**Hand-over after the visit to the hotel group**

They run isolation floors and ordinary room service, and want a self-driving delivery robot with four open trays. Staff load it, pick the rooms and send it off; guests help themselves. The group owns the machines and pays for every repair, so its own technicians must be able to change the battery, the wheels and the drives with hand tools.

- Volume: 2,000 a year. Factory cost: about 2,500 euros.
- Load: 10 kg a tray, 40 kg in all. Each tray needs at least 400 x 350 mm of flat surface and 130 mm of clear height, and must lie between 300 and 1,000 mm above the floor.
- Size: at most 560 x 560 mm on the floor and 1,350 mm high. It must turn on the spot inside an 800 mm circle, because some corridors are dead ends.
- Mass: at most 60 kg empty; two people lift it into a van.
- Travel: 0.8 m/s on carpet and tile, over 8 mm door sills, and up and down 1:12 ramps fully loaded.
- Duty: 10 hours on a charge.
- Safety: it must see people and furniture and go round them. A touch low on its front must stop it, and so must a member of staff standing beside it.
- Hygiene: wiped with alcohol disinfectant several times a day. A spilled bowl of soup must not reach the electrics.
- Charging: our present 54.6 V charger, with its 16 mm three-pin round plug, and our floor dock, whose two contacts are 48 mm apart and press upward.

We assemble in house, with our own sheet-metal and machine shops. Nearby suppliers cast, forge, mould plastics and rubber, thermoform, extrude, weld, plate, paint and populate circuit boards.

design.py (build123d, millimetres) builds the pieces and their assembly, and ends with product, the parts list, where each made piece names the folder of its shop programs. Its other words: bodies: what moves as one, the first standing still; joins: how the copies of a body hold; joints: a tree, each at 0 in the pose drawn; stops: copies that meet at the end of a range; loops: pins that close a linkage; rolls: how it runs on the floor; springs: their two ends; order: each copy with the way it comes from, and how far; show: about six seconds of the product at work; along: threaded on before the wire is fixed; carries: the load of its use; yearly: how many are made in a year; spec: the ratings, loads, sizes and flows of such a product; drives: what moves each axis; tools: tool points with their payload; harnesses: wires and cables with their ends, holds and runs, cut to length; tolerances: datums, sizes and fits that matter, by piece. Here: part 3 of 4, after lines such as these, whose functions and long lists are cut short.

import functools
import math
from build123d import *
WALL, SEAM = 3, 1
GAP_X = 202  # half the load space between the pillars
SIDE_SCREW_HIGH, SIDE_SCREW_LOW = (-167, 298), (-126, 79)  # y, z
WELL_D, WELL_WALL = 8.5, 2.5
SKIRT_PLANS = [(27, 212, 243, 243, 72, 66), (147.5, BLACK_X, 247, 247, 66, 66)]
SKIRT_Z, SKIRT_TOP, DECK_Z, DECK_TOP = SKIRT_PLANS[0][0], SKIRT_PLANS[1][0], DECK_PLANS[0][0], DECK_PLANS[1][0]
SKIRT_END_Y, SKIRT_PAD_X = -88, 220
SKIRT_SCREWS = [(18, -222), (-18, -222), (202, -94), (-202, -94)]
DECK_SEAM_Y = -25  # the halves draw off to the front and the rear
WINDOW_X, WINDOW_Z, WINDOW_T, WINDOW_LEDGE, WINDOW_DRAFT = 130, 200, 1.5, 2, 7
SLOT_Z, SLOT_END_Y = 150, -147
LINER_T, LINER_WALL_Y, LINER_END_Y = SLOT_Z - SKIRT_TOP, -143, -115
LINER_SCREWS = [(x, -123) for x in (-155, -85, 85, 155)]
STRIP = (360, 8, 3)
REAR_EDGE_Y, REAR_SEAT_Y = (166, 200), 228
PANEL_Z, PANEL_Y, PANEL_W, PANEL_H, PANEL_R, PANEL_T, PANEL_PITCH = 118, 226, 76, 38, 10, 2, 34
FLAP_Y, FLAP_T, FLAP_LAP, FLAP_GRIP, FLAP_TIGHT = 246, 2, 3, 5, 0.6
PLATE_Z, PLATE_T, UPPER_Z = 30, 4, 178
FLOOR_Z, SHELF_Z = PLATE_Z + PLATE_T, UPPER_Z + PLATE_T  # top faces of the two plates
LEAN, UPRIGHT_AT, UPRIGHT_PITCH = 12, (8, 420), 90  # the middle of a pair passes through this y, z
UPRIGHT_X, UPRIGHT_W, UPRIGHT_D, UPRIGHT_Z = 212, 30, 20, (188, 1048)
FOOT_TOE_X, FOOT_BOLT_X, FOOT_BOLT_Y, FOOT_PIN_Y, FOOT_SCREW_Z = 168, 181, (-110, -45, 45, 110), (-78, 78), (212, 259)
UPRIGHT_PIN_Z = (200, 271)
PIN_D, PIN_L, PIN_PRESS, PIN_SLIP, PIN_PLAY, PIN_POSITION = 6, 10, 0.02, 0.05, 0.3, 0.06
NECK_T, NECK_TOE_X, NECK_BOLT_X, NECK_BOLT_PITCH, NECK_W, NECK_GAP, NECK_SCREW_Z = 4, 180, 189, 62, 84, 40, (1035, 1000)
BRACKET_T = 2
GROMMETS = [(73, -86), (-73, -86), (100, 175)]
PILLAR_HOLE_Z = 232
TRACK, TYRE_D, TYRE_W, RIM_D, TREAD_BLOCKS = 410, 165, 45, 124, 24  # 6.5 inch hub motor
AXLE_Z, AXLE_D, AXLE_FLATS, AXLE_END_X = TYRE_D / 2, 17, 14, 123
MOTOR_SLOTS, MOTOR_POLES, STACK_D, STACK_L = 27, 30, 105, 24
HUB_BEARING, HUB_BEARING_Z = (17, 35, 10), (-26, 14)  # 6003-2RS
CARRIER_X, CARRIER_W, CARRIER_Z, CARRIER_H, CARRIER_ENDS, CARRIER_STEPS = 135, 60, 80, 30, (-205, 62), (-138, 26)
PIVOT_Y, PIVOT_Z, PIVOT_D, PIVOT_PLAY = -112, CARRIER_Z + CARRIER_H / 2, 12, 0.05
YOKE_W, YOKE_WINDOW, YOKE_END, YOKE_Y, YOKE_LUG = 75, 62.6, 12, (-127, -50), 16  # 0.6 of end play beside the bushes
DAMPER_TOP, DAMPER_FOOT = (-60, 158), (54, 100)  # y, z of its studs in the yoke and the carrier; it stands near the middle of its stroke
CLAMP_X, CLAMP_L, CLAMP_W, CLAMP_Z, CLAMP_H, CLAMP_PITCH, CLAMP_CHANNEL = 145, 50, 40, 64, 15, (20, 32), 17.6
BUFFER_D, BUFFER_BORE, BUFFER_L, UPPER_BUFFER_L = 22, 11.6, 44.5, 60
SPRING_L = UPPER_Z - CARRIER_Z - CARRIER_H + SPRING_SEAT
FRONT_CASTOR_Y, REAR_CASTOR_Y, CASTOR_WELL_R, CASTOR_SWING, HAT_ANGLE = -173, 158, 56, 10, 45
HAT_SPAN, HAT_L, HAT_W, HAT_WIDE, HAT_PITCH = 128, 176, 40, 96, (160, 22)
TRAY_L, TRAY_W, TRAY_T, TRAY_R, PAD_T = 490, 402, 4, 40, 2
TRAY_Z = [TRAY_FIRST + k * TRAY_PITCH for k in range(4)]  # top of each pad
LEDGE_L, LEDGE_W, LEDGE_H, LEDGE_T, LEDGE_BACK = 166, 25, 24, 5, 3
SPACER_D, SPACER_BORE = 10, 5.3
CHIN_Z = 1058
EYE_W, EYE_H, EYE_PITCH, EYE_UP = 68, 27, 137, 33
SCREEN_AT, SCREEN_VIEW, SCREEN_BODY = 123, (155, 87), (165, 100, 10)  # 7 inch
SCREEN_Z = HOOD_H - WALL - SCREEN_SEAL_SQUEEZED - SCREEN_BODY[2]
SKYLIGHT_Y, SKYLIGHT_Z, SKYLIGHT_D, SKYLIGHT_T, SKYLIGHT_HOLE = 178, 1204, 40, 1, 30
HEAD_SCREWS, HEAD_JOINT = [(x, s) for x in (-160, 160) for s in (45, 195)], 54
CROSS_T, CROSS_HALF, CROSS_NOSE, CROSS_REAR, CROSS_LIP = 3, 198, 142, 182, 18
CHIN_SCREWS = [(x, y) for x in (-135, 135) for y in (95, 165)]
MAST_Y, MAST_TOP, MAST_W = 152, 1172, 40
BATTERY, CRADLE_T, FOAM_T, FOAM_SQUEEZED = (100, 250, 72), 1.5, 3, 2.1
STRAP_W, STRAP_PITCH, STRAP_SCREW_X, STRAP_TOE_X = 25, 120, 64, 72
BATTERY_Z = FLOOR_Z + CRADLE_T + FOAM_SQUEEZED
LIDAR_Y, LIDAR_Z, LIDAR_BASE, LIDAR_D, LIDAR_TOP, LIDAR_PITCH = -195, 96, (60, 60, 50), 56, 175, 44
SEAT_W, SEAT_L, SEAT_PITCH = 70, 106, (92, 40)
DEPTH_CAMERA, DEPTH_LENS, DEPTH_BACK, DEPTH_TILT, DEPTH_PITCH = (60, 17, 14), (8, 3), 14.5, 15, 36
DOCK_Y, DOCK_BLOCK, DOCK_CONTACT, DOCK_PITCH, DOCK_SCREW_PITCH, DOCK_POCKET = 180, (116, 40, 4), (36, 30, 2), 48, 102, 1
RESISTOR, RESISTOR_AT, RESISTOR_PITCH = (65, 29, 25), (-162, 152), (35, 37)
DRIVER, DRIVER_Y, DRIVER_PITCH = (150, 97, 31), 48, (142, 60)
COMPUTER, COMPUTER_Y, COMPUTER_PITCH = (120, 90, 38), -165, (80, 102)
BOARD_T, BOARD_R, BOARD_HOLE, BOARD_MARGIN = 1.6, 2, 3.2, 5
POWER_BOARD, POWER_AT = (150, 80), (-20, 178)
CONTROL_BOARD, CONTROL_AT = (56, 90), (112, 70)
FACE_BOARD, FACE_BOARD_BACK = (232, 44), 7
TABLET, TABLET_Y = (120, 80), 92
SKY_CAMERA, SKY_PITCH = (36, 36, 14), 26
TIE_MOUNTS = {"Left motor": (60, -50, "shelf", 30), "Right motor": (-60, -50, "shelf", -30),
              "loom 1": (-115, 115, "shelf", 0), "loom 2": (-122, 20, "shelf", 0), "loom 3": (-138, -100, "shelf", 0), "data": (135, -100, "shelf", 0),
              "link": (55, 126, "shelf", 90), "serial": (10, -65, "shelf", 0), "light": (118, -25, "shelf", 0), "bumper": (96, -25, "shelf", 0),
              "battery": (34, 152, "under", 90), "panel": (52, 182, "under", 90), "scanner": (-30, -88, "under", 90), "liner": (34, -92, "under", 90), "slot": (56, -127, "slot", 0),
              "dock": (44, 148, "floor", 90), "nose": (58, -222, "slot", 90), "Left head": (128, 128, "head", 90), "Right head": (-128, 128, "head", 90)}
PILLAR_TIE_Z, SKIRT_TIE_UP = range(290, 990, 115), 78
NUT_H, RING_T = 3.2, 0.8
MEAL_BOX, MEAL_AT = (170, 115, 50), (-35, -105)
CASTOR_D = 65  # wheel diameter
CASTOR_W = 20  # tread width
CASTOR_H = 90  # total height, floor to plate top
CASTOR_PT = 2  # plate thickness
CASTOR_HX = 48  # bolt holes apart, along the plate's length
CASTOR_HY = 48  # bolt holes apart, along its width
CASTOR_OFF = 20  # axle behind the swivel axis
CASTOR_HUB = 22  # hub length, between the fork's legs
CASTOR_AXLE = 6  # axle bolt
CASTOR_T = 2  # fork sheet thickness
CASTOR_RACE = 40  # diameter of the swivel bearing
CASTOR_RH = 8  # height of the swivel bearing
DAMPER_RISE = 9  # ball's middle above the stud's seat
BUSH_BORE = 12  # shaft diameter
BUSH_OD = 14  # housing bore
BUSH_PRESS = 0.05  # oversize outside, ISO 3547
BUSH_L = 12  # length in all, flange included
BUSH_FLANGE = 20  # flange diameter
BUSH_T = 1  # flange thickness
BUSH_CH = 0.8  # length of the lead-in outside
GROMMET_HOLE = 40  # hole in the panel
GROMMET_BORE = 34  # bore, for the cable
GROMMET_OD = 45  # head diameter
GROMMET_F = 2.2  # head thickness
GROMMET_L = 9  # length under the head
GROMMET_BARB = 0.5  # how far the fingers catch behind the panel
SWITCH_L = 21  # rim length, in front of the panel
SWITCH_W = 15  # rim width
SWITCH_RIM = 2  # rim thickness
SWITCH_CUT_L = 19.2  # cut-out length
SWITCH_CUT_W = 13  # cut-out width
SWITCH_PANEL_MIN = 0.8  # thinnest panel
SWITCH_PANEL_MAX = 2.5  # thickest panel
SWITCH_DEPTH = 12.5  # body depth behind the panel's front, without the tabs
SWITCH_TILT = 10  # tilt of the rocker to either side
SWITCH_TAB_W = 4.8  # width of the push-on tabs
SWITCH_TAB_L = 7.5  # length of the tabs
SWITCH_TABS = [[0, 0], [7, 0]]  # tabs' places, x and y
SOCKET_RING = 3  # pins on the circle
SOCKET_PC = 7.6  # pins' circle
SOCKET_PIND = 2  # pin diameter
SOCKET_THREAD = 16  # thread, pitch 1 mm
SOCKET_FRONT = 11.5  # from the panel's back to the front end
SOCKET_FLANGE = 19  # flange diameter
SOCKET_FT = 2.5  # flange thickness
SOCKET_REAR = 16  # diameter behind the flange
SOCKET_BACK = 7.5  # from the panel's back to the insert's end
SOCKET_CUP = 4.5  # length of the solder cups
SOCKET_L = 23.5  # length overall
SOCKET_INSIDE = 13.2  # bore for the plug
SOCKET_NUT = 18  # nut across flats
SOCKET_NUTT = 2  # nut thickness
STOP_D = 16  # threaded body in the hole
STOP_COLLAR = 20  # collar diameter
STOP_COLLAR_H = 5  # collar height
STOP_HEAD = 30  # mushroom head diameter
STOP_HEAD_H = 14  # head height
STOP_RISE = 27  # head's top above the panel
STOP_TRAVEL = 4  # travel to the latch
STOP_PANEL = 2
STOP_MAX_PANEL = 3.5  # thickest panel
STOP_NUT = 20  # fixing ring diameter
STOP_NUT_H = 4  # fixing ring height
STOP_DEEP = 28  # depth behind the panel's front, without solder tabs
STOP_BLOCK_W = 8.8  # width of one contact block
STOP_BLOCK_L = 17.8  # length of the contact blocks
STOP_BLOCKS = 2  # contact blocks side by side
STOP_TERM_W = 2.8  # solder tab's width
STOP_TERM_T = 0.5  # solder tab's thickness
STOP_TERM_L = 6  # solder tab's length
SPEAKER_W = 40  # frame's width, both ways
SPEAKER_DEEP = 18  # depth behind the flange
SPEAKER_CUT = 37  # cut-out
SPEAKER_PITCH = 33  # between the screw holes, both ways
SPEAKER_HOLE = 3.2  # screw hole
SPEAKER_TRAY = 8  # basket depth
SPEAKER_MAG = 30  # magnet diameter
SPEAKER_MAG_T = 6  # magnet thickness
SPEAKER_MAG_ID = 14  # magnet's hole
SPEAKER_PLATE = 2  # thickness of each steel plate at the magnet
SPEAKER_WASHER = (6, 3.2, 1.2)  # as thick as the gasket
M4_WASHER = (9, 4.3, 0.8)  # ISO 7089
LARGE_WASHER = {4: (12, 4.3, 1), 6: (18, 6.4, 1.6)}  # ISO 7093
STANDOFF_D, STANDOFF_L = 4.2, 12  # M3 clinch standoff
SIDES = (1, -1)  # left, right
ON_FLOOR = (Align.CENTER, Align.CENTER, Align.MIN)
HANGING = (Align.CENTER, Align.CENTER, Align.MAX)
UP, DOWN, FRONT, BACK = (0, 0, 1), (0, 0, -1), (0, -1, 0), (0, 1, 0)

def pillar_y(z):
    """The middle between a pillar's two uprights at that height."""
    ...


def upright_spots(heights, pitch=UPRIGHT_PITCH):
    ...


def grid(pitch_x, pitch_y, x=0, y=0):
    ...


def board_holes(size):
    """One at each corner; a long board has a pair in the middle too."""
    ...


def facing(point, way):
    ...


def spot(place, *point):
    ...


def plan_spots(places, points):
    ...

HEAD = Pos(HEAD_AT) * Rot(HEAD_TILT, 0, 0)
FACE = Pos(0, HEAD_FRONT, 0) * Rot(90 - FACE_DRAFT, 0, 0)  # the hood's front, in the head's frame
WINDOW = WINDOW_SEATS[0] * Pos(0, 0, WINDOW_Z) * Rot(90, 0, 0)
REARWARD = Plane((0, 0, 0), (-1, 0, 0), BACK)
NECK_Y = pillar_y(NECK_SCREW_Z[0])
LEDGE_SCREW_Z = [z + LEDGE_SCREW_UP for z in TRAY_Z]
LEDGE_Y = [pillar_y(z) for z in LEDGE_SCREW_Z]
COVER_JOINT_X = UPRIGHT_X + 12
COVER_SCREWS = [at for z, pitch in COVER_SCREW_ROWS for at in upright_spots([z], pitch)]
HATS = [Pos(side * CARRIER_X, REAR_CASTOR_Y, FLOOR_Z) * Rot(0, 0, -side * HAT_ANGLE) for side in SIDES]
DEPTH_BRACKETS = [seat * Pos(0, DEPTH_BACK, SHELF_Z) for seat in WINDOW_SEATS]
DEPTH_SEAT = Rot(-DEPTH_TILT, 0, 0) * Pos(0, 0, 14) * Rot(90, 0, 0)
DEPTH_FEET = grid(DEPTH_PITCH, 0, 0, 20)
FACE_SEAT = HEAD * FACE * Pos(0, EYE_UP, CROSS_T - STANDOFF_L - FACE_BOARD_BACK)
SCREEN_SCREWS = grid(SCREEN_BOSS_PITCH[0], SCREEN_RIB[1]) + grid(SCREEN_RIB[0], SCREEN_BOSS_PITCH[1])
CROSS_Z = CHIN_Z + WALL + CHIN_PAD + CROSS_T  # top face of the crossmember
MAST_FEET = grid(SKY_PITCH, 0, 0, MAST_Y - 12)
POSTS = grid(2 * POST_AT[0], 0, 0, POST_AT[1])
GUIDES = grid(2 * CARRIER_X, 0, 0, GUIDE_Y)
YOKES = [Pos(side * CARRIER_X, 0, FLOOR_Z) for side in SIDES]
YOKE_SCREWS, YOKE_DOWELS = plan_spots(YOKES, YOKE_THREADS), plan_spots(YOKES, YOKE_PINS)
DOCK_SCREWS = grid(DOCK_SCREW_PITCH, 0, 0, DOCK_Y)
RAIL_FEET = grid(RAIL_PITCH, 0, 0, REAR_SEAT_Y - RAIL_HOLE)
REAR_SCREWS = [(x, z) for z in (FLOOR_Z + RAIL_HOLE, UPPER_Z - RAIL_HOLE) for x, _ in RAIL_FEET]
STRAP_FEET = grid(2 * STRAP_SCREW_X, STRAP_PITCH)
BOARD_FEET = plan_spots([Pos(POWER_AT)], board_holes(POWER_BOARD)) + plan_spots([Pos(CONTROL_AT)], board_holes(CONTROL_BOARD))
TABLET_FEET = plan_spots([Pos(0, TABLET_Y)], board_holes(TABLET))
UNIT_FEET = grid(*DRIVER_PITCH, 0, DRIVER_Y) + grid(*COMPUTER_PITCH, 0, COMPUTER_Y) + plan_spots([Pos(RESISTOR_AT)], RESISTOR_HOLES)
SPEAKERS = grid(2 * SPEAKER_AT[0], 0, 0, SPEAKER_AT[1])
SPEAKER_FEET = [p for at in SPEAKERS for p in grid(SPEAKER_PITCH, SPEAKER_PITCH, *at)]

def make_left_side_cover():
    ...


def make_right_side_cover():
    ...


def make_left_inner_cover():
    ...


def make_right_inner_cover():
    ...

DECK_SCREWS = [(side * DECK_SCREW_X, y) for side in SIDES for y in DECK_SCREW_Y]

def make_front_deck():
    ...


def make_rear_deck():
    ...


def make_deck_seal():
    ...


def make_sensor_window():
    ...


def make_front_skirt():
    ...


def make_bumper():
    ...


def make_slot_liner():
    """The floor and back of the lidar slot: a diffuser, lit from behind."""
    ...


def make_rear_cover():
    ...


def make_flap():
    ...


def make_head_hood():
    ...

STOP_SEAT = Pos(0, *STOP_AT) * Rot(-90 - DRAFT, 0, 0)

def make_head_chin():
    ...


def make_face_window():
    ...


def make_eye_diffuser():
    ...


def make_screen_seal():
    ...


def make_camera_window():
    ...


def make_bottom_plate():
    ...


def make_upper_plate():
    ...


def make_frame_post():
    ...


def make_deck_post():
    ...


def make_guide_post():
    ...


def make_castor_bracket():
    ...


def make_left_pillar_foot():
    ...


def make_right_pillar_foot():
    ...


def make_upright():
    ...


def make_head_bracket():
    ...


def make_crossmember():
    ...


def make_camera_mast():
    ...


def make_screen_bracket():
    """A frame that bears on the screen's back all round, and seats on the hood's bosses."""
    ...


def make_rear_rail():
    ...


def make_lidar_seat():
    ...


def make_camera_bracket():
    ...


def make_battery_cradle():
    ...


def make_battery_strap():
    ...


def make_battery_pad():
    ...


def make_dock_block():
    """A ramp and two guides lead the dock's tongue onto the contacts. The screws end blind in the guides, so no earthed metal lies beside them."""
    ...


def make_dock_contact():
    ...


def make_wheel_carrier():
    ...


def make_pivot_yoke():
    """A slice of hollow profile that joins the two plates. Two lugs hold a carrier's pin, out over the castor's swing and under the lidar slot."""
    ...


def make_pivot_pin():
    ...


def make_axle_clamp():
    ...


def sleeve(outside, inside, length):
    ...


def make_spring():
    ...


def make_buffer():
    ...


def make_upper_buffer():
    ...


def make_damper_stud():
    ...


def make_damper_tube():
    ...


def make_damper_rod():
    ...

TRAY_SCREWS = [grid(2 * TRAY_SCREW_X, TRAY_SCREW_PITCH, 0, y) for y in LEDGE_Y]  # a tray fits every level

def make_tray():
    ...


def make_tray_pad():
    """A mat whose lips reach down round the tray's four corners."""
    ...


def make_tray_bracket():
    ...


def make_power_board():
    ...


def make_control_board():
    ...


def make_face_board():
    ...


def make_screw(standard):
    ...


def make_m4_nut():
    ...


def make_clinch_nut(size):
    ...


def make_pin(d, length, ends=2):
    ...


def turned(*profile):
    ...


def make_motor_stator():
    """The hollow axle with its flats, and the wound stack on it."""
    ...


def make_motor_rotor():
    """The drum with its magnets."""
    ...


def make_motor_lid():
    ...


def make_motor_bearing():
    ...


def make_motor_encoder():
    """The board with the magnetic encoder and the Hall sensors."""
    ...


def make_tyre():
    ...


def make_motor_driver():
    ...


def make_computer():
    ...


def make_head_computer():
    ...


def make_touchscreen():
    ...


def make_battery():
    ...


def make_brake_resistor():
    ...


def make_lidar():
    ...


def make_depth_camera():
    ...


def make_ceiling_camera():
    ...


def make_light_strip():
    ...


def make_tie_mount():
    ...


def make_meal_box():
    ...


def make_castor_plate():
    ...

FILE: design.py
def make_castor_fork():
    top, axle = -CASTOR_PT - CASTOR_RH, CASTOR_D / 2 - CASTOR_H
    with BuildPart() as fork:
        with BuildSketch(Plane.YZ):  # bent sheet: a crown and two legs
            with Locations((0, top - CASTOR_H)):
                RectangleRounded(CASTOR_HUB + 2 * CASTOR_T, 2 * CASTOR_H, 2.5 * CASTOR_T)
                RectangleRounded(CASTOR_HUB, 2 * CASTOR_H - 2 * CASTOR_T, 1.5 * CASTOR_T, mode=Mode.SUBTRACT)
        extrude(amount=2 * CASTOR_D, both=True)
        with BuildSketch(Plane.XZ):  # outline from the side
            with Locations((-CASTOR_OFF, axle)):
                Circle(1.3 * CASTOR_AXLE)
            with Locations((0, top - CASTOR_RH / 2)):
                Rectangle(CASTOR_RACE, CASTOR_RH)
            make_hull()
        extrude(amount=CASTOR_D, both=True, mode=Mode.INTERSECT)
        with Locations((0, 0, top)):  # lower ball race
            Cone(CASTOR_RACE / 2, 0.46 * CASTOR_RACE, 0.5 * CASTOR_RH, align=(Align.CENTER, Align.CENTER, Align.MIN))
        with Locations((0, 0, top)):
            Cylinder(CASTOR_AXLE / 2 + 1.1, 3 * CASTOR_RH, mode=Mode.SUBTRACT)
        with Locations(Location((-CASTOR_OFF, 0, axle), (90, 0, 0))):
            Cylinder(CASTOR_AXLE / 2, CASTOR_HUB + 2 * CASTOR_T + 1.6 * CASTOR_AXLE)
        for side in (-1, 1):  # bolt head and nut
            with BuildSketch(Plane((-CASTOR_OFF, side * (CASTOR_HUB / 2 + CASTOR_T), axle), (1, 0, 0), (0, side, 0))):
                RegularPolygon(0.8 * CASTOR_AXLE, 6, major_radius=False)
            extrude(amount=0.65 * CASTOR_AXLE)
    return fork.part


def make_castor_wheel():
    with BuildPart() as wheel:
        with Locations(Location((-CASTOR_OFF, 0, CASTOR_D / 2 - CASTOR_H), (90, 0, 0))):
            Cylinder(CASTOR_D / 2, CASTOR_W)
        fillet(wheel.edges().filter_by(GeomType.CIRCLE), 0.16 * CASTOR_W)
        for side in (-1, 1):
            with Locations(Location((-CASTOR_OFF, side * CASTOR_W / 2, CASTOR_D / 2 - CASTOR_H), (90, 0, 0))):
                Cylinder(0.38 * CASTOR_D, 0.06 * CASTOR_W, mode=Mode.SUBTRACT)  # the rim lies in from the tread
                Cylinder(0.33 * CASTOR_D, 0.6 * CASTOR_W, mode=Mode.SUBTRACT)
        with Locations(Location((-CASTOR_OFF, 0, CASTOR_D / 2 - CASTOR_H), (90, 0, 0))):
            Cylinder(0.9 * CASTOR_AXLE + 2, CASTOR_HUB - 0.4)
            Cylinder(CASTOR_AXLE / 2 + 0.1, 2 * CASTOR_HUB, mode=Mode.SUBTRACT)
    return wheel.part


def make_bush():
    with BuildPart() as bush:
        with Locations((0, 0, BUSH_T - BUSH_L)):
            Cylinder((BUSH_OD + BUSH_PRESS) / 2, BUSH_L, align=(Align.CENTER, Align.CENTER, Align.MIN))
        chamfer(bush.edges().filter_by(GeomType.CIRCLE).sort_by(Axis.Z)[0], BUSH_CH, BUSH_CH * math.tan(math.radians(30)), reference=bush.faces().filter_by(GeomType.CYLINDER)[0])
        Cylinder(BUSH_FLANGE / 2, BUSH_T, align=(Align.CENTER, Align.CENTER, Align.MIN))
        Cylinder(BUSH_BORE / 2, 3 * BUSH_L, mode=Mode.SUBTRACT)
        rims = bush.edges().filter_by(GeomType.CIRCLE)
        chamfer(rims.group_by(Axis.Z)[-1].sort_by(SortBy.RADIUS)[0], 0.3 * BUSH_T)
        fillet(rims.group_by(Axis.Z)[-1].sort_by(SortBy.RADIUS)[-1], 0.2 * BUSH_T)
    return bush.part


def make_grommet():
    bore_r, neck, head = GROMMET_BORE / 2, GROMMET_HOLE / 2 - 0.2, GROMMET_OD / 2
    with BuildPart() as grommet:
        add(turned((bore_r, 0), (neck - 1.2, -1), (neck - 1.2, -GROMMET_L), (neck - 0.3, -GROMMET_L), (GROMMET_HOLE / 2 + GROMMET_BARB, -PLATE_T - 0.2), (neck, -PLATE_T - 0.2),
                   (neck, 0), (head, 0), (head, GROMMET_F), (bore_r, GROMMET_F)))
        fillet(grommet.edges().group_by(Axis.Z)[-1], 1.5)
        with Locations((0, 0, -1)), PolarLocations(neck, 12):  # slits between the fingers
            Box(5, 3, GROMMET_L, align=HANGING, mode=Mode.SUBTRACT)
    return grommet.part


def make_switch_housing():
    with BuildPart() as housing:
        with Locations((0, 0, SWITCH_RIM / 2)):
            Box(SWITCH_L, SWITCH_W, SWITCH_RIM)
        fillet(housing.edges().filter_by(Axis.Z), 1)
        chamfer(housing.faces().sort_by(Axis.Z)[-1].edges(), 0.5)
        with Locations((0, 0, -SWITCH_DEPTH / 2)):
            Box(SWITCH_CUT_L - 0.3, SWITCH_CUT_W - 0.3, SWITCH_DEPTH)
        with BuildSketch(Plane.XZ):  # snap wedges at both ends; their slopes take every panel thickness
            end = SWITCH_CUT_L / 2 - 0.2
            Polygon((end, -SWITCH_PANEL_MIN), (end + 0.75, -SWITCH_PANEL_MAX - 0.4), (end, -SWITCH_DEPTH * 0.65), align=None)
            mirror(about=Plane.YZ)
        extrude(amount=SWITCH_CUT_W * 0.22, both=True)
        with Locations((0, 0, -2.5 - SWITCH_L / 10)):  # well for the rocker
            Box(SWITCH_CUT_L - 2.3, SWITCH_CUT_W - 1.7, SWITCH_L, align=(Align.CENTER, Align.CENTER, Align.MIN), mode=Mode.SUBTRACT)
        with Locations(Location((0, 0, SWITCH_RIM / 2), (90, 0, 0))):
            Cylinder(0.65, SWITCH_CUT_W - 0.8, mode=Mode.SUBTRACT)  # the rocker's pivots snap in here
        with Locations(*[(x, y, -SWITCH_DEPTH - SWITCH_TAB_L / 2) for x, y in SWITCH_TABS]):
            Box(0.8, SWITCH_TAB_W, SWITCH_TAB_L)
        with Locations(*[Location((x, y, -SWITCH_DEPTH - SWITCH_TAB_L * 0.6), (0, 90, 0)) for x, y in SWITCH_TABS]):
            Cylinder(SWITCH_TAB_W / 7, 2, mode=Mode.SUBTRACT)
    return housing.part


def make_switch_rocker():
    r, slope = SWITCH_CUT_L / 2 - 1.3, math.tan(math.radians(SWITCH_TILT))
    top = SWITCH_RIM / 2 + 0.3  # height of the V's bottom above the pivot
    with BuildPart() as level:
        with BuildSketch(Plane.XZ):
            Circle(r)
            Polygon((0, top), (r, top + r * slope), (r, -2), (-r, -2), (-r, top + r * slope), align=None, mode=Mode.INTERSECT)
        extrude(amount=SWITCH_CUT_W / 2 - 1, both=True)
        with Locations(Location((0, 0, 0), (90, 0, 0))):
            Cylinder(0.6, SWITCH_CUT_W - 0.9)
        with BuildSketch(Plane(Location((0.55 * r, 0, top + 0.55 * r * slope), (0, -SWITCH_TILT, 0)))):
            Rectangle(r * 0.4, 0.6)  # I: on
        extrude(amount=-0.2, mode=Mode.SUBTRACT)
        with BuildSketch(Plane(Location((-0.55 * r, 0, top + 0.55 * r * slope), (0, SWITCH_TILT, 0)))):
            Circle(r * 0.2)  # O: off
            Circle(r * 0.2 - 0.5, mode=Mode.SUBTRACT)
        extrude(amount=-0.2, mode=Mode.SUBTRACT)
    with BuildPart() as rocker:
        with Locations(Location((0, 0, SWITCH_RIM / 2), (0, SWITCH_TILT, 0))):
            add(level.part)
    return rocker.part

def make_charging_socket():
    with BuildPart() as socket:
        Cylinder(SOCKET_THREAD / 2, SOCKET_FRONT, align=ON_FLOOR)
        Cylinder(SOCKET_FLANGE / 2, SOCKET_FT, align=HANGING)
        Cylinder(SOCKET_REAR / 2, SOCKET_BACK, align=HANGING)
        with Locations((0, 0, SOCKET_FRONT)):
            Hole(SOCKET_INSIDE / 2, 9)
        with Locations((0, 0, -SOCKET_BACK - SOCKET_CUP)), PolarLocations(SOCKET_PC / 2, SOCKET_RING, start_angle=90 + 180 / SOCKET_RING):
            Cylinder(SOCKET_PIND / 2, SOCKET_L - 2, align=ON_FLOOR)  # pins, with their solder cups behind
    return socket.part


def make_socket_nut():
    with BuildPart() as nut:
        with BuildSketch(Plane.XY.offset(2)):
            RegularPolygon(SOCKET_NUT / 2, 6, major_radius=False)
            Circle(SOCKET_THREAD / 2 + 0.04, mode=Mode.SUBTRACT)
        extrude(amount=SOCKET_NUTT)
    return nut.part


def make_stop_body():
    with BuildPart() as body:
        Cylinder(STOP_COLLAR / 2, STOP_COLLAR_H, align=(Align.CENTER, Align.CENTER, Align.MIN))
        fillet(body.edges().group_by(Axis.Z)[-1], 1.2)
        Cylinder(STOP_D / 2, STOP_MAX_PANEL + STOP_NUT_H + 2, rotation=(180, 0, 0), align=(Align.CENTER, Align.CENTER, Align.MIN))
        with Locations((0, 0, STOP_COLLAR_H)):
            Cylinder(0.41 * STOP_D + 0.15, 2 * STOP_TRAVEL + 2, mode=Mode.SUBTRACT)  # the head's stem slides here
    return body.part


def make_stop_head():
    with BuildPart() as head:
        with Locations((0, 0, STOP_RISE - STOP_HEAD_H / 2)):
            Cylinder(STOP_HEAD / 2, STOP_HEAD_H)
        fillet(head.edges().group_by(Axis.Z)[-1], 0.5 * STOP_HEAD_H)
        fillet(head.edges().group_by(Axis.Z)[0], 1.5)
        with Locations((0, 0, STOP_COLLAR_H - 0.8)):
            Cylinder(0.41 * STOP_D, STOP_RISE - STOP_COLLAR_H - 2, align=(Align.CENTER, Align.CENTER, Align.MIN))
        with BuildSketch(Plane.XY.offset(STOP_RISE)):  # arrows that show the way to turn
            for a in (0, 120, 240):
                SlotArc(CenterArc((0, 0), 0.19 * STOP_HEAD, a, 60), 0.035 * STOP_HEAD)
                with Locations(Location((0.19 * STOP_HEAD * math.cos(math.radians(a)), 0.19 * STOP_HEAD * math.sin(math.radians(a)), 0), (0, 0, a + 30))):
                    RegularPolygon(0.07 * STOP_HEAD, 3)
        extrude(amount=-0.7, mode=Mode.SUBTRACT)
    return head.part


def make_stop_nut():
    with BuildPart() as nut:
        with Locations((0, 0, -STOP_PANEL - STOP_NUT_H / 2)):
            Cylinder(STOP_NUT / 2, STOP_NUT_H)
            with PolarLocations(STOP_NUT / 2, 12):
                Cylinder(0.05 * STOP_NUT, STOP_NUT_H, mode=Mode.SUBTRACT)
            Cylinder(STOP_D / 2, STOP_NUT_H, mode=Mode.SUBTRACT)
    return nut.part


def make_stop_contacts():
    top = -STOP_MAX_PANEL - STOP_NUT_H - 2
    with BuildPart() as contacts:
        with Locations((0, 0, top - 3)):
            Box(STOP_COLLAR, STOP_COLLAR, 6)  # coupling on the body's end
        fillet(contacts.edges().filter_by(Axis.Z), 2)
        with Locations((0, 0, (top - 6 - STOP_DEEP) / 2)):
            with GridLocations(STOP_BLOCK_W, 0, STOP_BLOCKS, 1):
                Box(STOP_BLOCK_W - 0.3, STOP_BLOCK_L, STOP_DEEP + top - 6)
        with Locations((0, 0, -STOP_DEEP - STOP_TERM_L / 2)):
            with GridLocations(STOP_BLOCK_W, STOP_BLOCK_L - 1.6 * STOP_TERM_W, STOP_BLOCKS, 2):
                Box(STOP_TERM_W, STOP_TERM_T, STOP_TERM_L)
    return contacts.part


def make_speaker_frame():
    a, b = SPEAKER_CUT / 2 - 1.5, min(SPEAKER_MAG / 2 + 3, SPEAKER_CUT / 2 - 2)
    with BuildPart() as frame:
        with BuildSketch(Plane.XZ):  # 0.8 mm sheet, pressed to a bowl
            with BuildLine():
                Polyline((0, -SPEAKER_TRAY), (b, -SPEAKER_TRAY), (a + 0.9, 0), (a + 0.9, 0.8), (a, 0.8), (b - 0.9, -SPEAKER_TRAY + 0.8), (0, -SPEAKER_TRAY + 0.8), close=True)
            make_face()
        revolve(axis=Axis.Z)
        with PolarLocations((a + b) / 2, 4):
            with Locations((0, 0, -SPEAKER_TRAY * 0.48)):
                Box(12, SPEAKER_CUT * 0.42, SPEAKER_TRAY * 0.5, mode=Mode.SUBTRACT)  # windows behind the cone
        with BuildSketch():
            with BuildSketch(mode=Mode.PRIVATE) as rounds:
                Circle(SPEAKER_W / 2)
                with GridLocations(SPEAKER_PITCH, SPEAKER_PITCH, 2, 2):
                    Circle(SPEAKER_HOLE)
            make_hull(rounds.sketch.edges())
            Circle(a, mode=Mode.SUBTRACT)
            with GridLocations(SPEAKER_PITCH, SPEAKER_PITCH, 2, 2):
                Circle(SPEAKER_HOLE / 2, mode=Mode.SUBTRACT)
        extrude(amount=0.8)
        with Locations((0, 0, -SPEAKER_TRAY), (0, 0, -SPEAKER_TRAY - SPEAKER_PLATE - SPEAKER_MAG_T)):
            Cylinder(SPEAKER_MAG / 2 - 1, SPEAKER_PLATE, align=(Align.CENTER, Align.CENTER, Align.MAX))
        with Locations((0, 0, -SPEAKER_TRAY)):
            Cylinder(SPEAKER_MAG_ID / 2 - 2, SPEAKER_DEEP - SPEAKER_TRAY, align=(Align.CENTER, Align.CENTER, Align.MAX))  # the pole
    return frame.part


def make_speaker_magnet():
    with BuildPart() as magnet:
        with Locations((0, 0, -SPEAKER_TRAY - SPEAKER_PLATE)):
            Cylinder(SPEAKER_MAG / 2, SPEAKER_MAG_T, align=(Align.CENTER, Align.CENTER, Align.MAX))
            Cylinder(SPEAKER_MAG_ID / 2, SPEAKER_MAG_T, align=(Align.CENTER, Align.CENTER, Align.MAX), mode=Mode.SUBTRACT)
        chamfer(magnet.edges().filter_by(GeomType.CIRCLE), 0.5)
    return magnet.part


def make_speaker_cone():
    a, c, low, roll = SPEAKER_CUT / 2 - 1.5, SPEAKER_MAG_ID / 2 - 1.4, -SPEAKER_TRAY + 2.5, 0.08 * SPEAKER_W
    with BuildPart() as cone:
        with BuildSketch(Plane.XZ):  # edge, half-round roll, cone and dust cap: one curve drawn twice, 0.4 mm apart
            with BuildLine():
                for z in (0.8, 1.2):
                    Line((a + 1.5, z), (a - 0.5, z))
                    ThreePointArc((a - 0.5, z), (a - 0.5 - roll / 2, z + 0.35 * roll), (a - 0.5 - roll, z))
                    Line((a - 0.5 - roll, z), (c, low + z))
                    ThreePointArc((c, low + z), (c / 2, low + z + 0.26 * c), (0, low + z + 0.35 * c))
                Line((a + 1.5, 0.8), (a + 1.5, 1.2))
                Line((0, low + 0.35 * c + 0.8), (0, low + 0.35 * c + 1.2))
            make_face()
        revolve(axis=Axis.Z)
        with BuildSketch(Plane.XY.offset(0.8)):  # the card ring that holds the edge down
            Circle(SPEAKER_W / 2 - 0.5)
            Circle(a + 0.5, mode=Mode.SUBTRACT)
            with GridLocations(SPEAKER_PITCH, SPEAKER_PITCH, 2, 2):
                Circle(SPEAKER_HOLE, mode=Mode.SUBTRACT)
        extrude(amount=1.2)
    return cone.part


def make_speaker_terminals():
    inner = SPEAKER_MAG / 2 - 0.9
    long = min(SPEAKER_CUT / 2 - 0.8, SPEAKER_MAG / 2 + 8) - inner  # so that the tags pass the cut-out
    with BuildPart() as terminals:
        with Locations((0, -inner, -SPEAKER_TRAY)):
            Box(10, 2.8, 1, align=(Align.CENTER, Align.MAX, Align.MAX))  # fibre board under the bowl's floor
        with Locations((-3, -inner, -SPEAKER_TRAY - 1), (3, -inner, -SPEAKER_TRAY - 1)):
            Box(2.4, long, 0.5, align=(Align.CENTER, Align.MAX, Align.MAX))
    return terminals.part


# ---- Where every copy stands


def on_side(side, x, y, z):
    """A place on the left side, or turned half round on the right."""
    return Pos(side * x, y, z) * Rot(0, 0, 90 - 90 * side)


def at_height(points, z, way=UP):
    return [facing((x, y, z), way) for x, y in points]


def across(x, points, way):
    """Places (y, z) on both sides, that look outward (1) or inward (-1)."""
    return [facing((side * x, y, z), (side * way, 0, 0)) for side in SIDES for y, z in points]


def within(frames, places):
    return [frame * place for frame in frames for place in places]


HERE = [Location()]
MOTORS = [on_side(side, TRACK / 2, 0, AXLE_Z) * Plane.YZ.location for side in SIDES]
CASTORS = [Pos(side * CARRIER_X, y, CASTOR_H) * Rot(0, 0, -90) for y in (FRONT_CASTOR_Y, REAR_CASTOR_Y) for side in SIDES]
DAMPER_STUDS = across(CARRIER_X - YOKE_W / 2, [DAMPER_TOP], -1) + across(CARRIER_X - CARRIER_W / 2, [DAMPER_FOOT], -1)
DAMPER_BALLS = [[spot(stud, 0, 0, DAMPER_RISE) for stud in DAMPER_STUDS[k::2]] for k in range(2)]
DAMPERS = [Plane(top, foot - top, (foot - top).cross(Vector(-side, 0, 0)).cross(foot - top)).location for side, (top, foot) in zip(SIDES, DAMPER_BALLS)]
DAMPER_FITTED = math.dist(*DAMPER_BALLS[0])
DEPTH_CAMERAS = within(DEPTH_BRACKETS, [DEPTH_SEAT])
CASTOR_BOLTS = at_height(grid(CASTOR_HX, CASTOR_HY), -CASTOR_PT, DOWN)
PIVOTS = [Pos(side * CARRIER_X, PIVOT_Y, PIVOT_Z) for side in SIDES]
SWITCH = REARWARD.location * Pos(PANEL_PITCH / 2, PANEL_Z, PANEL_Y)
SOCKET = REARWARD.location * Pos(-PANEL_PITCH / 2, PANEL_Z, PANEL_Y - PANEL_T)
STOP = HEAD * STOP_SEAT
SKIRT_INSIDE = Plane((0, WALL - SKIRT_PLANS[0][2], SKIRT_Z), (-1, 0, 0), (0, SKIRT_TOP - SKIRT_Z, SKIRT_PLANS[1][2] - SKIRT_PLANS[0][2]))
SCREEN = HEAD * Pos(0, SCREEN_AT, SCREEN_Z)
LOUDSPEAKERS = [Pos(x, y, CROSS_Z + 2) * Rot(0, 0, 90 * side) * Rot(180, 0, 0) for side, (x, y) in zip(SIDES, SPEAKERS)]
BOARD_Z, TABLET_Z = UPPER_Z + STANDOFF_L, CROSS_Z - CROSS_T + STANDOFF_L
CONTACTS, CONTACT_Z = grid(DOCK_PITCH, 0, 0, DOCK_Y), PLATE_Z - DOCK_BLOCK[2] + DOCK_POCKET - DOCK_CONTACT[2]
RING_Z = PLATE_Z + 2 * NUT_H  # ring terminals lie on a nut and its lock nut
MOUNT_FACES = {"floor": ("Bottom plate-1", FLOOR_Z), "under": ("Upper plate-1", UPPER_Z), "shelf": ("Upper plate-1", SHELF_Z), "head": ("Crossmember-1", CROSS_Z),
               "slot": ("Slot liner-1", SKIRT_TOP)}
FOOT_BOLTS = [(side * FOOT_BOLT_X, y) for side in SIDES for y in FOOT_BOLT_Y]
CASTOR_PARTS = ["Castor plate", "Castor fork", "Castor wheel"]
MOTOR_PARTS = ["Motor stator", "Motor rotor", "Motor lid", "Tyre"]
STOP_PARTS = ["Stop body", "Stop head", "Stop nut", "Stop contacts"]
SOCKET_PARTS = ["Charging socket", "Socket nut"]
SWITCH_PARTS = ["Switch housing", "Switch rocker"]
SPEAKER_PARTS = ["Speaker frame", "Speaker magnet", "Speaker cone", "Speaker terminals"]

PLACES = {
    **dict.fromkeys(CASTOR_PARTS, CASTORS), **dict.fromkeys(MOTOR_PARTS, MOTORS), **dict.fromkeys(STOP_PARTS, [STOP]),
    **dict.fromkeys(SOCKET_PARTS, [SOCKET]), **dict.fromkeys(SWITCH_PARTS, [SWITCH]), **dict.fromkeys(SPEAKER_PARTS, LOUDSPEAKERS),
    "Castor bracket": HATS,
    "Castor nut": [place for hat, castor in zip(HATS, CASTORS[2:]) for frame, pitch in ((hat, HAT_PITCH), (castor, (CASTOR_HX, CASTOR_HY)))
                   for place in within([frame], at_height(grid(*pitch), PLATE_T))],
    "Strap nut": at_height(STRAP_FEET, FLOOR_Z + 2 * CRADLE_T),
    "Rail nut": [facing((x, REAR_SEAT_Y - BRACKET_T, z), FRONT) for x, z in REAR_SCREWS],
    "Chin nut": at_height(CHIN_SCREWS, CROSS_Z),
    "Deck post": [Pos(0, DECK_SEAM_Y, SHELF_Z)],
    "Motor bearing": within(MOTORS, [Pos(0, 0, z) for z in HUB_BEARING_Z]),
    "Motor encoder": within(MOTORS, [Pos(0, 0, -STACK_L / 2 - BOARD_T)]),
    "Wheel carrier": [Pos(side * CARRIER_X, 0, CARRIER_Z) for side in SIDES],
    "Axle clamp": [on_side(side, CLAMP_X, 0, CLAMP_Z) for side in SIDES],
    "Pivot yoke": YOKES,
    "Pivot pin": within(PIVOTS, [facing((-YOKE_W / 2, 0, 0), (1, 0, 0))]),
    "Pivot bush": within(PIVOTS, across(CARRIER_W / 2, [(0, 0)], 1)),
    "Pivot washer": within(PIVOTS, across(YOKE_W / 2, [(0, 0)], 1)),
    "Yoke dowel": at_height(YOKE_DOWELS, PLATE_Z),
    "Upright dowel": across(UPRIGHT_X - PLATE_T, upright_spots(UPRIGHT_PIN_Z), 1),
    "Guide post": at_height(GUIDES, FLOOR_Z),
    "Spring": at_height(GUIDES, UPPER_Z - SPRING_L),
    "Buffer": at_height(GUIDES, FLOOR_Z),
    "Upper buffer": at_height(GUIDES, UPPER_Z - UPPER_BUFFER_L),
    "Damper stud": DAMPER_STUDS,
    "Damper tube": DAMPERS,
    "Damper rod": within(DAMPERS, [Pos(DAMPER_FITTED, 0, 0) * Rot(0, 0, 180)]),
    "Frame post": at_height(POSTS, FLOOR_Z),
    "Battery cradle": [Pos(0, 0, FLOOR_Z)],
    "Battery": [Pos(0, 0, BATTERY_Z)],
    "Battery pad": at_height(grid(0, STRAP_PITCH), FLOOR_Z + CRADLE_T) + at_height(grid(0, STRAP_PITCH), BATTERY_Z + BATTERY[2] + FOAM_SQUEEZED - FOAM_T),
    "Battery strap": at_height(grid(0, STRAP_PITCH), FLOOR_Z + CRADLE_T),
    "Lidar seat": [Pos(0, LIDAR_Y, FLOOR_Z)],
    "Lidar": [Pos(0, LIDAR_Y, LIDAR_Z)],
    "Dock block": [Pos(0, DOCK_Y, PLATE_Z)],
    "Dock contact": at_height(CONTACTS, CONTACT_Z),
    "Contact stud": at_height(CONTACTS, CONTACT_Z),
    "Contact nut": [place for z in (PLATE_Z, PLATE_Z + NUT_H, RING_Z + RING_T) for place in at_height(CONTACTS, z)],
    "Rear rail": [Pos(0, REAR_SEAT_Y, FLOOR_Z), Pos(0, REAR_SEAT_Y, UPPER_Z) * Rot(0, 180, 0)],
    "Clinch nut": at_height(FOOT_BOLTS, UPPER_Z, DOWN),
    "Dowel": at_height([(side * FOOT_BOLT_X, y) for side in SIDES for y in FOOT_PIN_Y], UPPER_Z),
    "Base standoff": at_height(BOARD_FEET, UPPER_Z),
    "Plate grommet": at_height(GROMMETS, SHELF_Z),
    "Pillar grommet": across(UPRIGHT_X, [(pillar_y(PILLAR_HOLE_Z), PILLAR_HOLE_Z)], 1),
    "Tie mount": [Pos(x, y, MOUNT_FACES[face][1]) * Rot(0, 0, turn) * Rot(0, 180 * (face in ("under", "slot")), 0) for x, y, face, turn in TIE_MOUNTS.values()],
    "Skirt tie mount": [SKIRT_INSIDE.location * Pos(0, SKIRT_TIE_UP) * Rot(0, 0, 90)],
    "Light strip": [Pos(0, LINER_WALL_Y + LINER_T + 1 + STRIP[1] / 2, SLOT_Z)],
    "Motor driver": [Pos(0, DRIVER_Y, SHELF_Z)],
    "Brake resistor": [Pos(*RESISTOR_AT, SHELF_Z)],
    "Navigation computer": [Pos(0, COMPUTER_Y, SHELF_Z)],
    "Power board": [Pos(*POWER_AT, BOARD_Z)],
    "Control board": [Pos(*CONTROL_AT, BOARD_Z)],
    "Camera bracket": DEPTH_BRACKETS,
    "Depth camera": DEPTH_CAMERAS,
    "Upright": [Pos(side * UPRIGHT_X, y, z) * Rot(-LEAN, 0, 0) * Rot(0, 0, 90 - 90 * side) for side in SIDES for y, z in upright_spots(UPRIGHT_Z[:1])],
    "Head bracket": [on_side(side, 0, NECK_Y, 0) for side in SIDES],
    "Sensor window": [WINDOW, Pos(0, 0, 2 * WINDOW_Z) * Rot(0, 180, 0) * WINDOW * Pos(0, 0, WINDOW_T) * Rot(180, 0, 0)],
    "Flap": [REARWARD.location * Pos(0, PANEL_Z, FLAP_Y - FLAP_T)],
    "Spacer": across(GAP_X, upright_spots(LEDGE_SCREW_Z), 1),
    "Tray bracket": [on_side(side, GAP_X, y, z - PAD_T - TRAY_T) for side in SIDES for y, z in zip(LEDGE_Y, TRAY_Z)],
    "Tray": [Pos(0, 0, z - PAD_T - TRAY_T) for z in TRAY_Z],
    "Tray pad": [Pos(0, 0, z - PAD_T) for z in TRAY_Z],
    "Head chin": [HEAD],
    "Head hood": [HEAD],
    "Face window": [HEAD * FACE],
    "Eye diffuser": within([HEAD * FACE], at_height(grid(EYE_PITCH, 0, 0, EYE_UP), 0)),
    "Camera window": [Pos(0, SKYLIGHT_Y, SKYLIGHT_Z)],
    "Touchscreen": [SCREEN],
    "Screen seal": [SCREEN * Pos(0, 0, SCREEN_BODY[2])],
    "Screen bracket": [SCREEN * Pos(0, 0, -BRACKET_T)],
    "Head standoff": at_height(TABLET_FEET, CROSS_Z - CROSS_T),
    "Face standoff": within([FACE_SEAT], at_height(board_holes(FACE_BOARD), -CROSS_T)),
    "Face board": [FACE_SEAT * Pos(0, 0, STANDOFF_L - CROSS_T)],
    "Speaker washer": at_height(SPEAKER_FEET, CROSS_Z),
    "Crossmember washer": at_height(grid(2 * NECK_BOLT_X, NECK_BOLT_PITCH, 0, NECK_Y), CROSS_Z),
    "Chin washer": at_height(CHIN_SCREWS, CHIN_Z, DOWN),
    "Head computer": [Pos(0, TABLET_Y, TABLET_Z)],
    "Ceiling camera": [Pos(0, SKYLIGHT_Y, MAST_TOP)],
    "Meal box": [Pos(*MEAL_AT, TRAY_Z[-1] + k * MEAL_BOX[2]) * Rot(0, 0, 15) for k in range(2)],
}

# Machine screws carry a locking patch to DIN 267-28, and their washers are captive, which their names leave out
SCREWS = {
    "Castor screw": ("ISO7380 M6x12", within(CASTORS[2:], CASTOR_BOLTS)),
    "Front castor screw": ("ISO7380 M6x16", within(CASTORS[:2], CASTOR_BOLTS)),
    "Castor bracket screw": ("ISO4762 M6x14", at_height(plan_spots(HATS, grid(*HAT_PITCH)), PLATE_Z, DOWN)),
    "Lower post screw": ("ISO4762 M6x16", at_height(GUIDES + POSTS, PLATE_Z, DOWN)),
    "Upper post screw": ("ISO4762 M6x16", at_height(GUIDES + POSTS, SHELF_Z)),
    "Yoke screw": ("ISO4762 M6x16", at_height(YOKE_SCREWS, PLATE_Z, DOWN) + at_height(YOKE_SCREWS, SHELF_Z)),
    "Pivot screw": ("ISO7380 M6x12", [place * Pos(0, 0, LARGE_WASHER[6][2]) for place in PLACES["Pivot washer"]]),
    "Clamp screw": ("ISO4762 M6x30", at_height([p for side in SIDES for p in grid(*CLAMP_PITCH, side * CLAMP_X)], CLAMP_Z, DOWN)),
    "Strap screw": ("ISO7380 M4x12", at_height(STRAP_FEET, PLATE_Z, DOWN)),  # from below, so that the battery comes out behind the rear cover
    "Deck post screw": ("ISO4762 M6x16", at_height([(0, DECK_SEAM_Y)], UPPER_Z, DOWN)),
    "Seat screw": ("ISO7380 M4x6", at_height(grid(*SEAT_PITCH, 0, LIDAR_Y), FLOOR_Z + BRACKET_T)),
    "Lidar screw": ("ISO7380 M3x6", at_height(grid(LIDAR_PITCH, LIDAR_PITCH, 0, LIDAR_Y), LIDAR_Z - BRACKET_T, DOWN)),
    "Dock screw": ("TAPPING 3.5x13", at_height(DOCK_SCREWS, FLOOR_Z)),
    "Rail screw": ("ISO7380 M4x6", at_height(RAIL_FEET, FLOOR_Z + BRACKET_T) + at_height(RAIL_FEET, UPPER_Z - BRACKET_T, DOWN)),
    "Liner screw": ("TAPPING 3.5x13", at_height(LINER_SCREWS, SHELF_Z)),
    "Unit screw": ("ISO7380 M3x6", at_height(UNIT_FEET, SHELF_Z + 2)),
    "Board screw": ("ISO7380 M3x6", at_height(BOARD_FEET, BOARD_Z + BOARD_T)),
    "Depth camera screw": ("ISO7380 M3x6", within(DEPTH_CAMERAS, at_height(grid(DEPTH_PITCH, 0), -BRACKET_T, DOWN))),
    "Camera bracket screw": ("ISO7380 M4x6", at_height(plan_spots(DEPTH_BRACKETS, DEPTH_FEET), SHELF_Z + BRACKET_T)),
    "Foot screw": ("ISO4762 M6x14", at_height(FOOT_BOLTS, SHELF_Z + PLATE_T)),
    "Upright screw": ("ISO4762 M6x12", across(UPRIGHT_X - PLATE_T, upright_spots(FOOT_SCREW_Z), -1)),
    "Head bracket screw": ("ISO7380 M4x10", across(UPRIGHT_X - NECK_T, upright_spots(NECK_SCREW_Z), -1)),
    "Skirt screw": ("ISO7380 M4x8", at_height(SKIRT_SCREWS, SKIRT_Z, DOWN)),
    "Rear cover screw": ("ISO7380 M4x8", [facing((x, REAR_SEAT_Y + WELL_WALL, z), BACK) for x, z in REAR_SCREWS]),
    "Deck screw": ("ISO7380 M4x8", at_height(DECK_SCREWS, DECK_TOP)),
    "Cover screw": ("TAPPING 3.5x13", across(COVER_JOINT_X - WELL_WALL, COVER_SCREWS, -1)),
    "Upper side screw": ("ISO7380 M4x8", across(UPRIGHT_X + WELL_WALL, [SIDE_SCREW_HIGH], 1)),
    "Lower side screw": ("TAPPING 3.5x13", across(SKIRT_PAD_X + WELL_WALL, [SIDE_SCREW_LOW], 1)),
    "Tray bracket screw": ("ISO7380 M5x20", across(GAP_X - LEDGE_BACK, upright_spots(LEDGE_SCREW_Z), -1)),
    "Tray screw": ("ISO10642 M4x10", [place for level, z in zip(TRAY_SCREWS, TRAY_Z) for place in at_height(level, z - PAD_T)]),
    "Crossmember screw": ("ISO7380 M4x8", [place * Pos(0, 0, M4_WASHER[2]) for place in PLACES["Crossmember washer"]]),
    "Chin screw": ("ISO7380 M4x12", at_height(CHIN_SCREWS, CHIN_Z - LARGE_WASHER[4][2], DOWN)),
    "Hood screw": ("TAPPING 3.5x13", within([HEAD], at_height(HEAD_SCREWS, HEAD_JOINT - WELL_WALL, DOWN))),
    "Screen screw": ("TAPPING 3.5x9.5", within(PLACES["Screen bracket"], at_height(SCREEN_SCREWS, 0, DOWN))),
    "Head computer screw": ("ISO7380 M3x6", at_height(TABLET_FEET, TABLET_Z + BOARD_T)),
    "Face board screw": ("ISO7380 M3x6", within(PLACES["Face board"], at_height(board_holes(FACE_BOARD), BOARD_T))),
    "Speaker screw": ("ISO7380 M3x5", at_height(SPEAKER_FEET, CROSS_Z + 2)),
    "Mast screw": ("ISO7380 M3x5", at_height(MAST_FEET, CROSS_Z + BRACKET_T)),
    "Ceiling camera screw": ("ISO7380 M3x6", at_height(grid(0, SKY_PITCH, 0, SKYLIGHT_Y), MAST_TOP - BRACKET_T, DOWN)),
}
PLACES.update({name: places for name, (_, places) in SCREWS.items()})


def placed(name, piece):
    return [place * piece for place in PLACES[name]]


def screws(name):
    return placed(name, make_screw(SCREWS[name][0]))


if __name__ == "__main__":
    assembly = Compound(children=[
        Location() * make_bottom_plate(),  # Bottom plate-1
        Location() * make_upper_plate(),  # Upper plate-1
        Location() * make_left_pillar_foot(),  # Left pillar foot-1
        Location() * make_right_pillar_foot(),  # Right pillar foot-1
        Location() * make_crossmember(),  # Crossmember-1
        Location() * make_camera_mast(),  # Camera mast-1
        Location() * make_left_side_cover(),  # Left side cover-1
        Location() * make_right_side_cover(),  # Right side cover-1
        Location() * make_left_inner_cover(),  # Left inner cover-1
        Location() * make_right_inner_cover(),  # Right inner cover-1
        Location() * make_front_deck(),  # Front deck-1
        Location() * make_rear_deck(),  # Rear deck-1
        Location() * make_deck_seal(),  # Deck seal-1
        Location() * make_front_skirt(),  # Front skirt-1
        Location() * make_rear_cover(),  # Rear cover-1
        Location() * make_slot_liner(),  # Slot liner-1
        Location() * make_bumper(),  # Bumper-1
        *placed("Castor plate", make_castor_plate()),  # Castor plate
        *placed("Castor fork", make_castor_fork()),  # Castor fork
        *placed("Castor wheel", make_castor_wheel()),  # Castor wheel
        *placed("Motor stator", make_motor_stator()),  # Motor stator
        *placed("Motor rotor", make_motor_rotor()),  # Motor rotor
        *placed("Motor lid", make_motor_lid()),  # Motor lid
        *placed("Tyre", make_tyre()),  # Tyre
        *placed("Stop body", make_stop_body()),  # Stop body
        *placed("Stop head", make_stop_head()),  # Stop head
        *placed("Stop nut", make_stop_nut()),  # Stop nut
        *placed("Stop contacts", make_stop_contacts()),  # Stop contacts
        *placed("Charging socket", make_charging_socket()),  # Charging socket
        *placed("Socket nut", make_socket_nut()),  # Socket nut
        *placed("Switch housing", make_switch_housing()),  # Switch housing
        *placed("Switch rocker", make_switch_rocker()),  # Switch rocker
        *placed("Speaker frame", make_speaker_frame()),  # Speaker frame
        *placed("Speaker magnet", make_speaker_magnet()),  # Speaker magnet
        *placed("Speaker cone", make_speaker_cone()),  # Speaker cone
        *placed("Speaker terminals", make_speaker_terminals()),  # Speaker terminals
        *placed("Castor bracket", make_castor_bracket()),  # Castor bracket
        *placed("Motor bearing", make_motor_bearing()),  # Motor bearing
        *placed("Motor encoder", make_motor_encoder()),  # Motor encoder
        *placed("Wheel carrier", make_wheel_carrier()),  # Wheel carrier
        *placed("Axle clamp", make_axle_clamp()),  # Axle clamp
        *placed("Pivot yoke", make_pivot_yoke()),  # Pivot yoke
        *placed("Pivot pin", make_pivot_pin()),  # Pivot pin
        *placed("Pivot bush", make_bush()),  # Pivot bush
        *placed("Pivot washer", sleeve(*LARGE_WASHER[6])),  # Pivot washer
        *placed("Guide post", make_guide_post()),  # Guide post
        *placed("Spring", make_spring()),  # Spring
        *placed("Buffer", make_buffer()),  # Buffer
        *placed("Upper buffer", make_upper_buffer()),  # Upper buffer
        *placed("Damper stud", make_damper_stud()),  # Damper stud
        *placed("Damper tube", make_damper_tube()),  # Damper tube
        *placed("Damper rod", make_damper_rod()),  # Damper rod
        *placed("Frame post", make_frame_post()),  # Frame post
        *placed("Battery cradle", make_battery_cradle()),  # Battery cradle
        *placed("Battery", make_battery()),  # Battery
        *placed("Battery pad", make_battery_pad()),  # Battery pad
        *placed("Battery strap", make_battery_strap()),  # Battery strap
        *placed("Lidar seat", make_lidar_seat()),  # Lidar seat
        *placed("Lidar", make_lidar()),  # Lidar
        *placed("Dock block", make_dock_block()),  # Dock block
        *placed("Dock contact", make_dock_contact()),  # Dock contact

        *placed("Contact stud", make_pin(4, 18, ends=1)),  # Contact stud
        *placed("Contact nut", make_m4_nut()),  # Contact nut
        *placed("Rear rail", make_rear_rail()),  # Rear rail
        *placed("Clinch nut", make_clinch_nut(6)),  # Clinch nut
        *placed("Castor nut", make_clinch_nut(6)),  # Castor nut
        *placed("Strap nut", make_clinch_nut(4)),  # Strap nut
        *placed("Rail nut", make_clinch_nut(4)),  # Rail nut
        *placed("Chin nut", make_clinch_nut(4)),  # Chin nut
        *placed("Deck post", make_deck_post()),  # Deck post
        *placed("Crossmember washer", sleeve(*M4_WASHER)),  # Crossmember washer
        *placed("Dowel", make_pin(PIN_D, PIN_L)),  # Dowel
        *placed("Yoke dowel", make_pin(PIN_D, PIN_L)),  # Yoke dowel
        *placed("Upright dowel", make_pin(PIN_D, PIN_L)),  # Upright dowel
        *placed("Chin washer", sleeve(*LARGE_WASHER[4])),  # Chin washer
        *placed("Base standoff", sleeve(STANDOFF_D, 3, STANDOFF_L)),  # Base standoff
        *placed("Plate grommet", make_grommet()),  # Plate grommet
        *placed("Pillar grommet", make_grommet()),  # Pillar grommet
        *placed("Tie mount", make_tie_mount()),  # Tie mount
        *placed("Skirt tie mount", make_tie_mount()),  # Skirt tie mount
        *placed("Light strip", make_light_strip()),  # Light strip
        *placed("Motor driver", make_motor_driver()),  # Motor driver
        *placed("Brake resistor", make_brake_resistor()),  # Brake resistor
        *placed("Navigation computer", make_computer()),  # Navigation computer
        *placed("Power board", make_power_board()),  # Power board
        *placed("Control board", make_control_board()),  # Control board
        *placed("Camera bracket", make_camera_bracket()),  # Camera bracket
        *placed("Depth camera", make_depth_camera()),  # Depth camera
        *placed("Upright", make_upright()),  # Upright
        *placed("Head bracket", make_head_bracket()),  # Head bracket
        *placed("Sensor window", make_sensor_window()),  # Sensor window
        *placed("Flap", make_flap()),  # Flap
        *placed("Spacer", sleeve(SPACER_D, SPACER_BORE, UPRIGHT_X - GAP_X)),  # Spacer
        *placed("Tray bracket", make_tray_bracket()),  # Tray bracket
        *placed("Tray", make_tray()),  # Tray
        *placed("Tray pad", make_tray_pad()),  # Tray pad
        *placed("Head chin", make_head_chin()),  # Head chin
        *placed("Head hood", make_head_hood()),  # Head hood
        *placed("Face window", make_face_window()),  # Face window
        *placed("Eye diffuser", make_eye_diffuser()),  # Eye diffuser
        *placed("Camera window", make_camera_window()),  # Camera window
        *placed("Touchscreen", make_touchscreen()),  # Touchscreen
        *placed("Screen seal", make_screen_seal()),  # Screen seal
        *placed("Screen bracket", make_screen_bracket()),  # Screen bracket
        *placed("Head standoff", sleeve(STANDOFF_D, 3, STANDOFF_L)),  # Head standoff
        *placed("Face standoff", sleeve(STANDOFF_D, 3, STANDOFF_L)),  # Face standoff
        *placed("Face board", make_face_board()),  # Face board
        *placed("Speaker washer", sleeve(*SPEAKER_WASHER)),  # Speaker washer
        *placed("Head computer", make_head_computer()),  # Head computer
        *placed("Ceiling camera", make_ceiling_camera()),  # Ceiling camera
        *placed("Meal box", make_meal_box()),  # Meal box
        *screws("Castor screw"),  # Castor screw
        *screws("Front castor screw"),  # Front castor screw
        *screws("Castor bracket screw"),  # Castor bracket screw
        *screws("Lower post screw"),  # Lower post screw
        *screws("Upper post screw"),  # Upper post screw
        *screws("Yoke screw"),  # Yoke screw
        *screws("Pivot screw"),  # Pivot screw
        *screws("Clamp screw"),  # Clamp screw
        *screws("Strap screw"),  # Strap screw
        *screws("Deck post screw"),  # Deck post screw
        *screws("Seat screw"),  # Seat screw
        *screws("Lidar screw"),  # Lidar screw
        *screws("Dock screw"),  # Dock screw
        *screws("Rail screw"),  # Rail screw
        *screws("Liner screw"),  # Liner screw
        *screws("Unit screw"),  # Unit screw
        *screws("Board screw"),  # Board screw
        *screws("Depth camera screw"),  # Depth camera screw
        *screws("Camera bracket screw"),  # Camera bracket screw
        *screws("Foot screw"),  # Foot screw
        *screws("Upright screw"),  # Upright screw
        *screws("Head bracket screw"),  # Head bracket screw
        *screws("Skirt screw"),  # Skirt screw
        *screws("Rear cover screw"),  # Rear cover screw
        *screws("Deck screw"),  # Deck screw
        *screws("Cover screw"),  # Cover screw
        *screws("Upper side screw"),  # Upper side screw
        *screws("Lower side screw"),  # Lower side screw
        *screws("Tray bracket screw"),  # Tray bracket screw
        *screws("Tray screw"),  # Tray screw
        *screws("Crossmember screw"),  # Crossmember screw
        *screws("Chin screw"),  # Chin screw
        *screws("Hood screw"),  # Hood screw
        *screws("Screen screw"),  # Screen screw
        *screws("Head computer screw"),  # Head computer screw
        *screws("Face board screw"),  # Face board screw
        *screws("Speaker screw"),  # Speaker screw
        *screws("Mast screw"),  # Mast screw
        *screws("Ceiling camera screw"),  # Ceiling camera screw
    ])


# ---- The product


def every(*names):
    return [f"{name}-{k + 1}" for name in names for k in range(len(PLACES.get(name, HERE)))]


def share(k, parts, *names):
    """The k-th of so many equal shares of each piece's copies: a side's, a corner's or a level's."""
    return [copy for name in names for count in [len(every(name)) // parts] for copy in every(name)[k * count:(k + 1) * count]]


def mounts(face):
    return [copy for copy, mount in zip(every("Tie mount"), TIE_MOUNTS.values()) if mount[2] == face]


def made(material, finish, *names):
    return {name: {"folder": name.lower().replace(" ", "_"), "material": material, "finish": finish} for name in names}


def bought(what, material, finish, grams, **more):
    return {"bought": what, "material": material, "finish": finish, "grams": grams, **more}


def tapped_m3(points):
    return [{"male": False, "d": 3, "pitch": 0.5, "from": [x, y, 0], "to": [x, y, 6]} for x, y in points]


def panel_thread(male, low, high):
    return [{"male": male, "d": 16, "pitch": 1, "from": [0, 0, low], "to": [0, 0, high]}]


def put(copies, way=None, travel=30):
    copies = copies if isinstance(copies, list) else [copies] if copies.startswith("@") else every(copies)
    return {"put": copies, "from": list(way), "travel": travel} if way else {"put": copies}


def group(name, way, travel, *steps):
    return [{"group": name, "steps": list(steps)}, put("@" + name, way, travel)]


CLINCHED = {"Castor bracket": "Castor nut", "Battery strap": "Strap nut", "Rear rail": "Rail nut"}


def with_nuts(name, k, way):
    """The steps that press the clinch nuts into the k-th copy of a sheet piece."""
    return put([every(name)[k]]), put(share(k, len(every(name)), CLINCHED[name]), way)


def from_both_sides(k, name):
    """The steps that put a copy on each end of the k-th pivot."""
    return [put([copy], (side, 0, 0)) for copy, side in zip(share(k, 2, name), SIDES)]


HUB_MOTOR = "6.5 inch servo hub motor 48 V 200 W, 5 N m, 1024-line encoder and Hall sensors, solid tyre 165 x 45"
CASTOR = "swivel castor, top plate 60 x 60, 65 x 20 polyurethane, 60 kg"
DAMPER = "oil damper 6/15, stroke 40, length 145, 300 N at 0.05 m/s both ways, 500 N at most, ball sockets and M6 studs"
STOP_BUTTON = "emergency stop button 16 mm, 30 mm head, twist release, 2 NC"
CHARGE_SOCKET = "GX aviation connector, 16 mm panel socket, 3 pins, 125 V, 7 A"
MAIN_SWITCH = "rectangular rocker switch 21 x 15, cut-out 19.2 x 13, 1-pole, 10 A"
LOUDSPEAKER = "full-range loudspeaker 40 x 40 x 18, 4 ohm, 3 W"
BLACK_SCREWS = ("Tray bracket screw", "Tray screw", "Cover screw", "Chin screw", "Hood screw", "Rear cover screw", "Crossmember screw")

PIECES = {
    **made("PC-ABS", "#f4f5f8 plastic", "Left side cover", "Right side cover"),
    **made("PC-ABS", "black plastic", "Left inner cover", "Right inner cover", "Front deck", "Rear deck", "Front skirt", "Rear cover", "Head hood", "Head chin"),
    **made("PC", "#4a14f0 plastic", "Slot liner"),
    **made("PA6-GF30", "black plastic", "Dock block"),
    **made("TPE", "black rubber", "Flap"),
    **made("acrylic", "#d8281e plastic", "Sensor window"),
    **made("acrylic", "#0c0c12 plastic", "Face window", "Camera window"),
    **made("acrylic", "#78c4ff plastic", "Eye diffuser"),
    **made("mild steel S235", "black paint", "Bottom plate", "Head bracket"),
    **made("mild steel S235", "zinc steel", "Castor bracket", "Left pillar foot", "Right pillar foot"),
    **made("steel DC01", "zinc steel", "Rear rail", "Lidar seat", "Camera bracket", "Battery cradle", "Battery strap", "Camera mast", "Screen bracket"),
    **made("aluminium 5052-H32", "black paint", "Tray", "Upper plate"),
    **made("aluminium 5052-H32", "aluminium", "Crossmember"),
    **made("aluminium 6063-T6", "aluminium", "Upright"),
    **made("aluminium 6063-T6", "black paint", "Tray bracket"),
    **made("aluminium 6061-T6", "aluminium", "Wheel carrier", "Pivot yoke", "Axle clamp", "Frame post", "Guide post", "Deck post"),
    **made("stainless steel 303", "stainless steel", "Pivot pin"),
    **made("spring steel", "blackened steel", "Spring"),
    **made("rubber EPDM", "black rubber", "Buffer", "Upper buffer"),
    **made("foam", "dark grey plastic", "Battery pad"),
    **made("foam", "black plastic", "Deck seal", "Screen seal"),
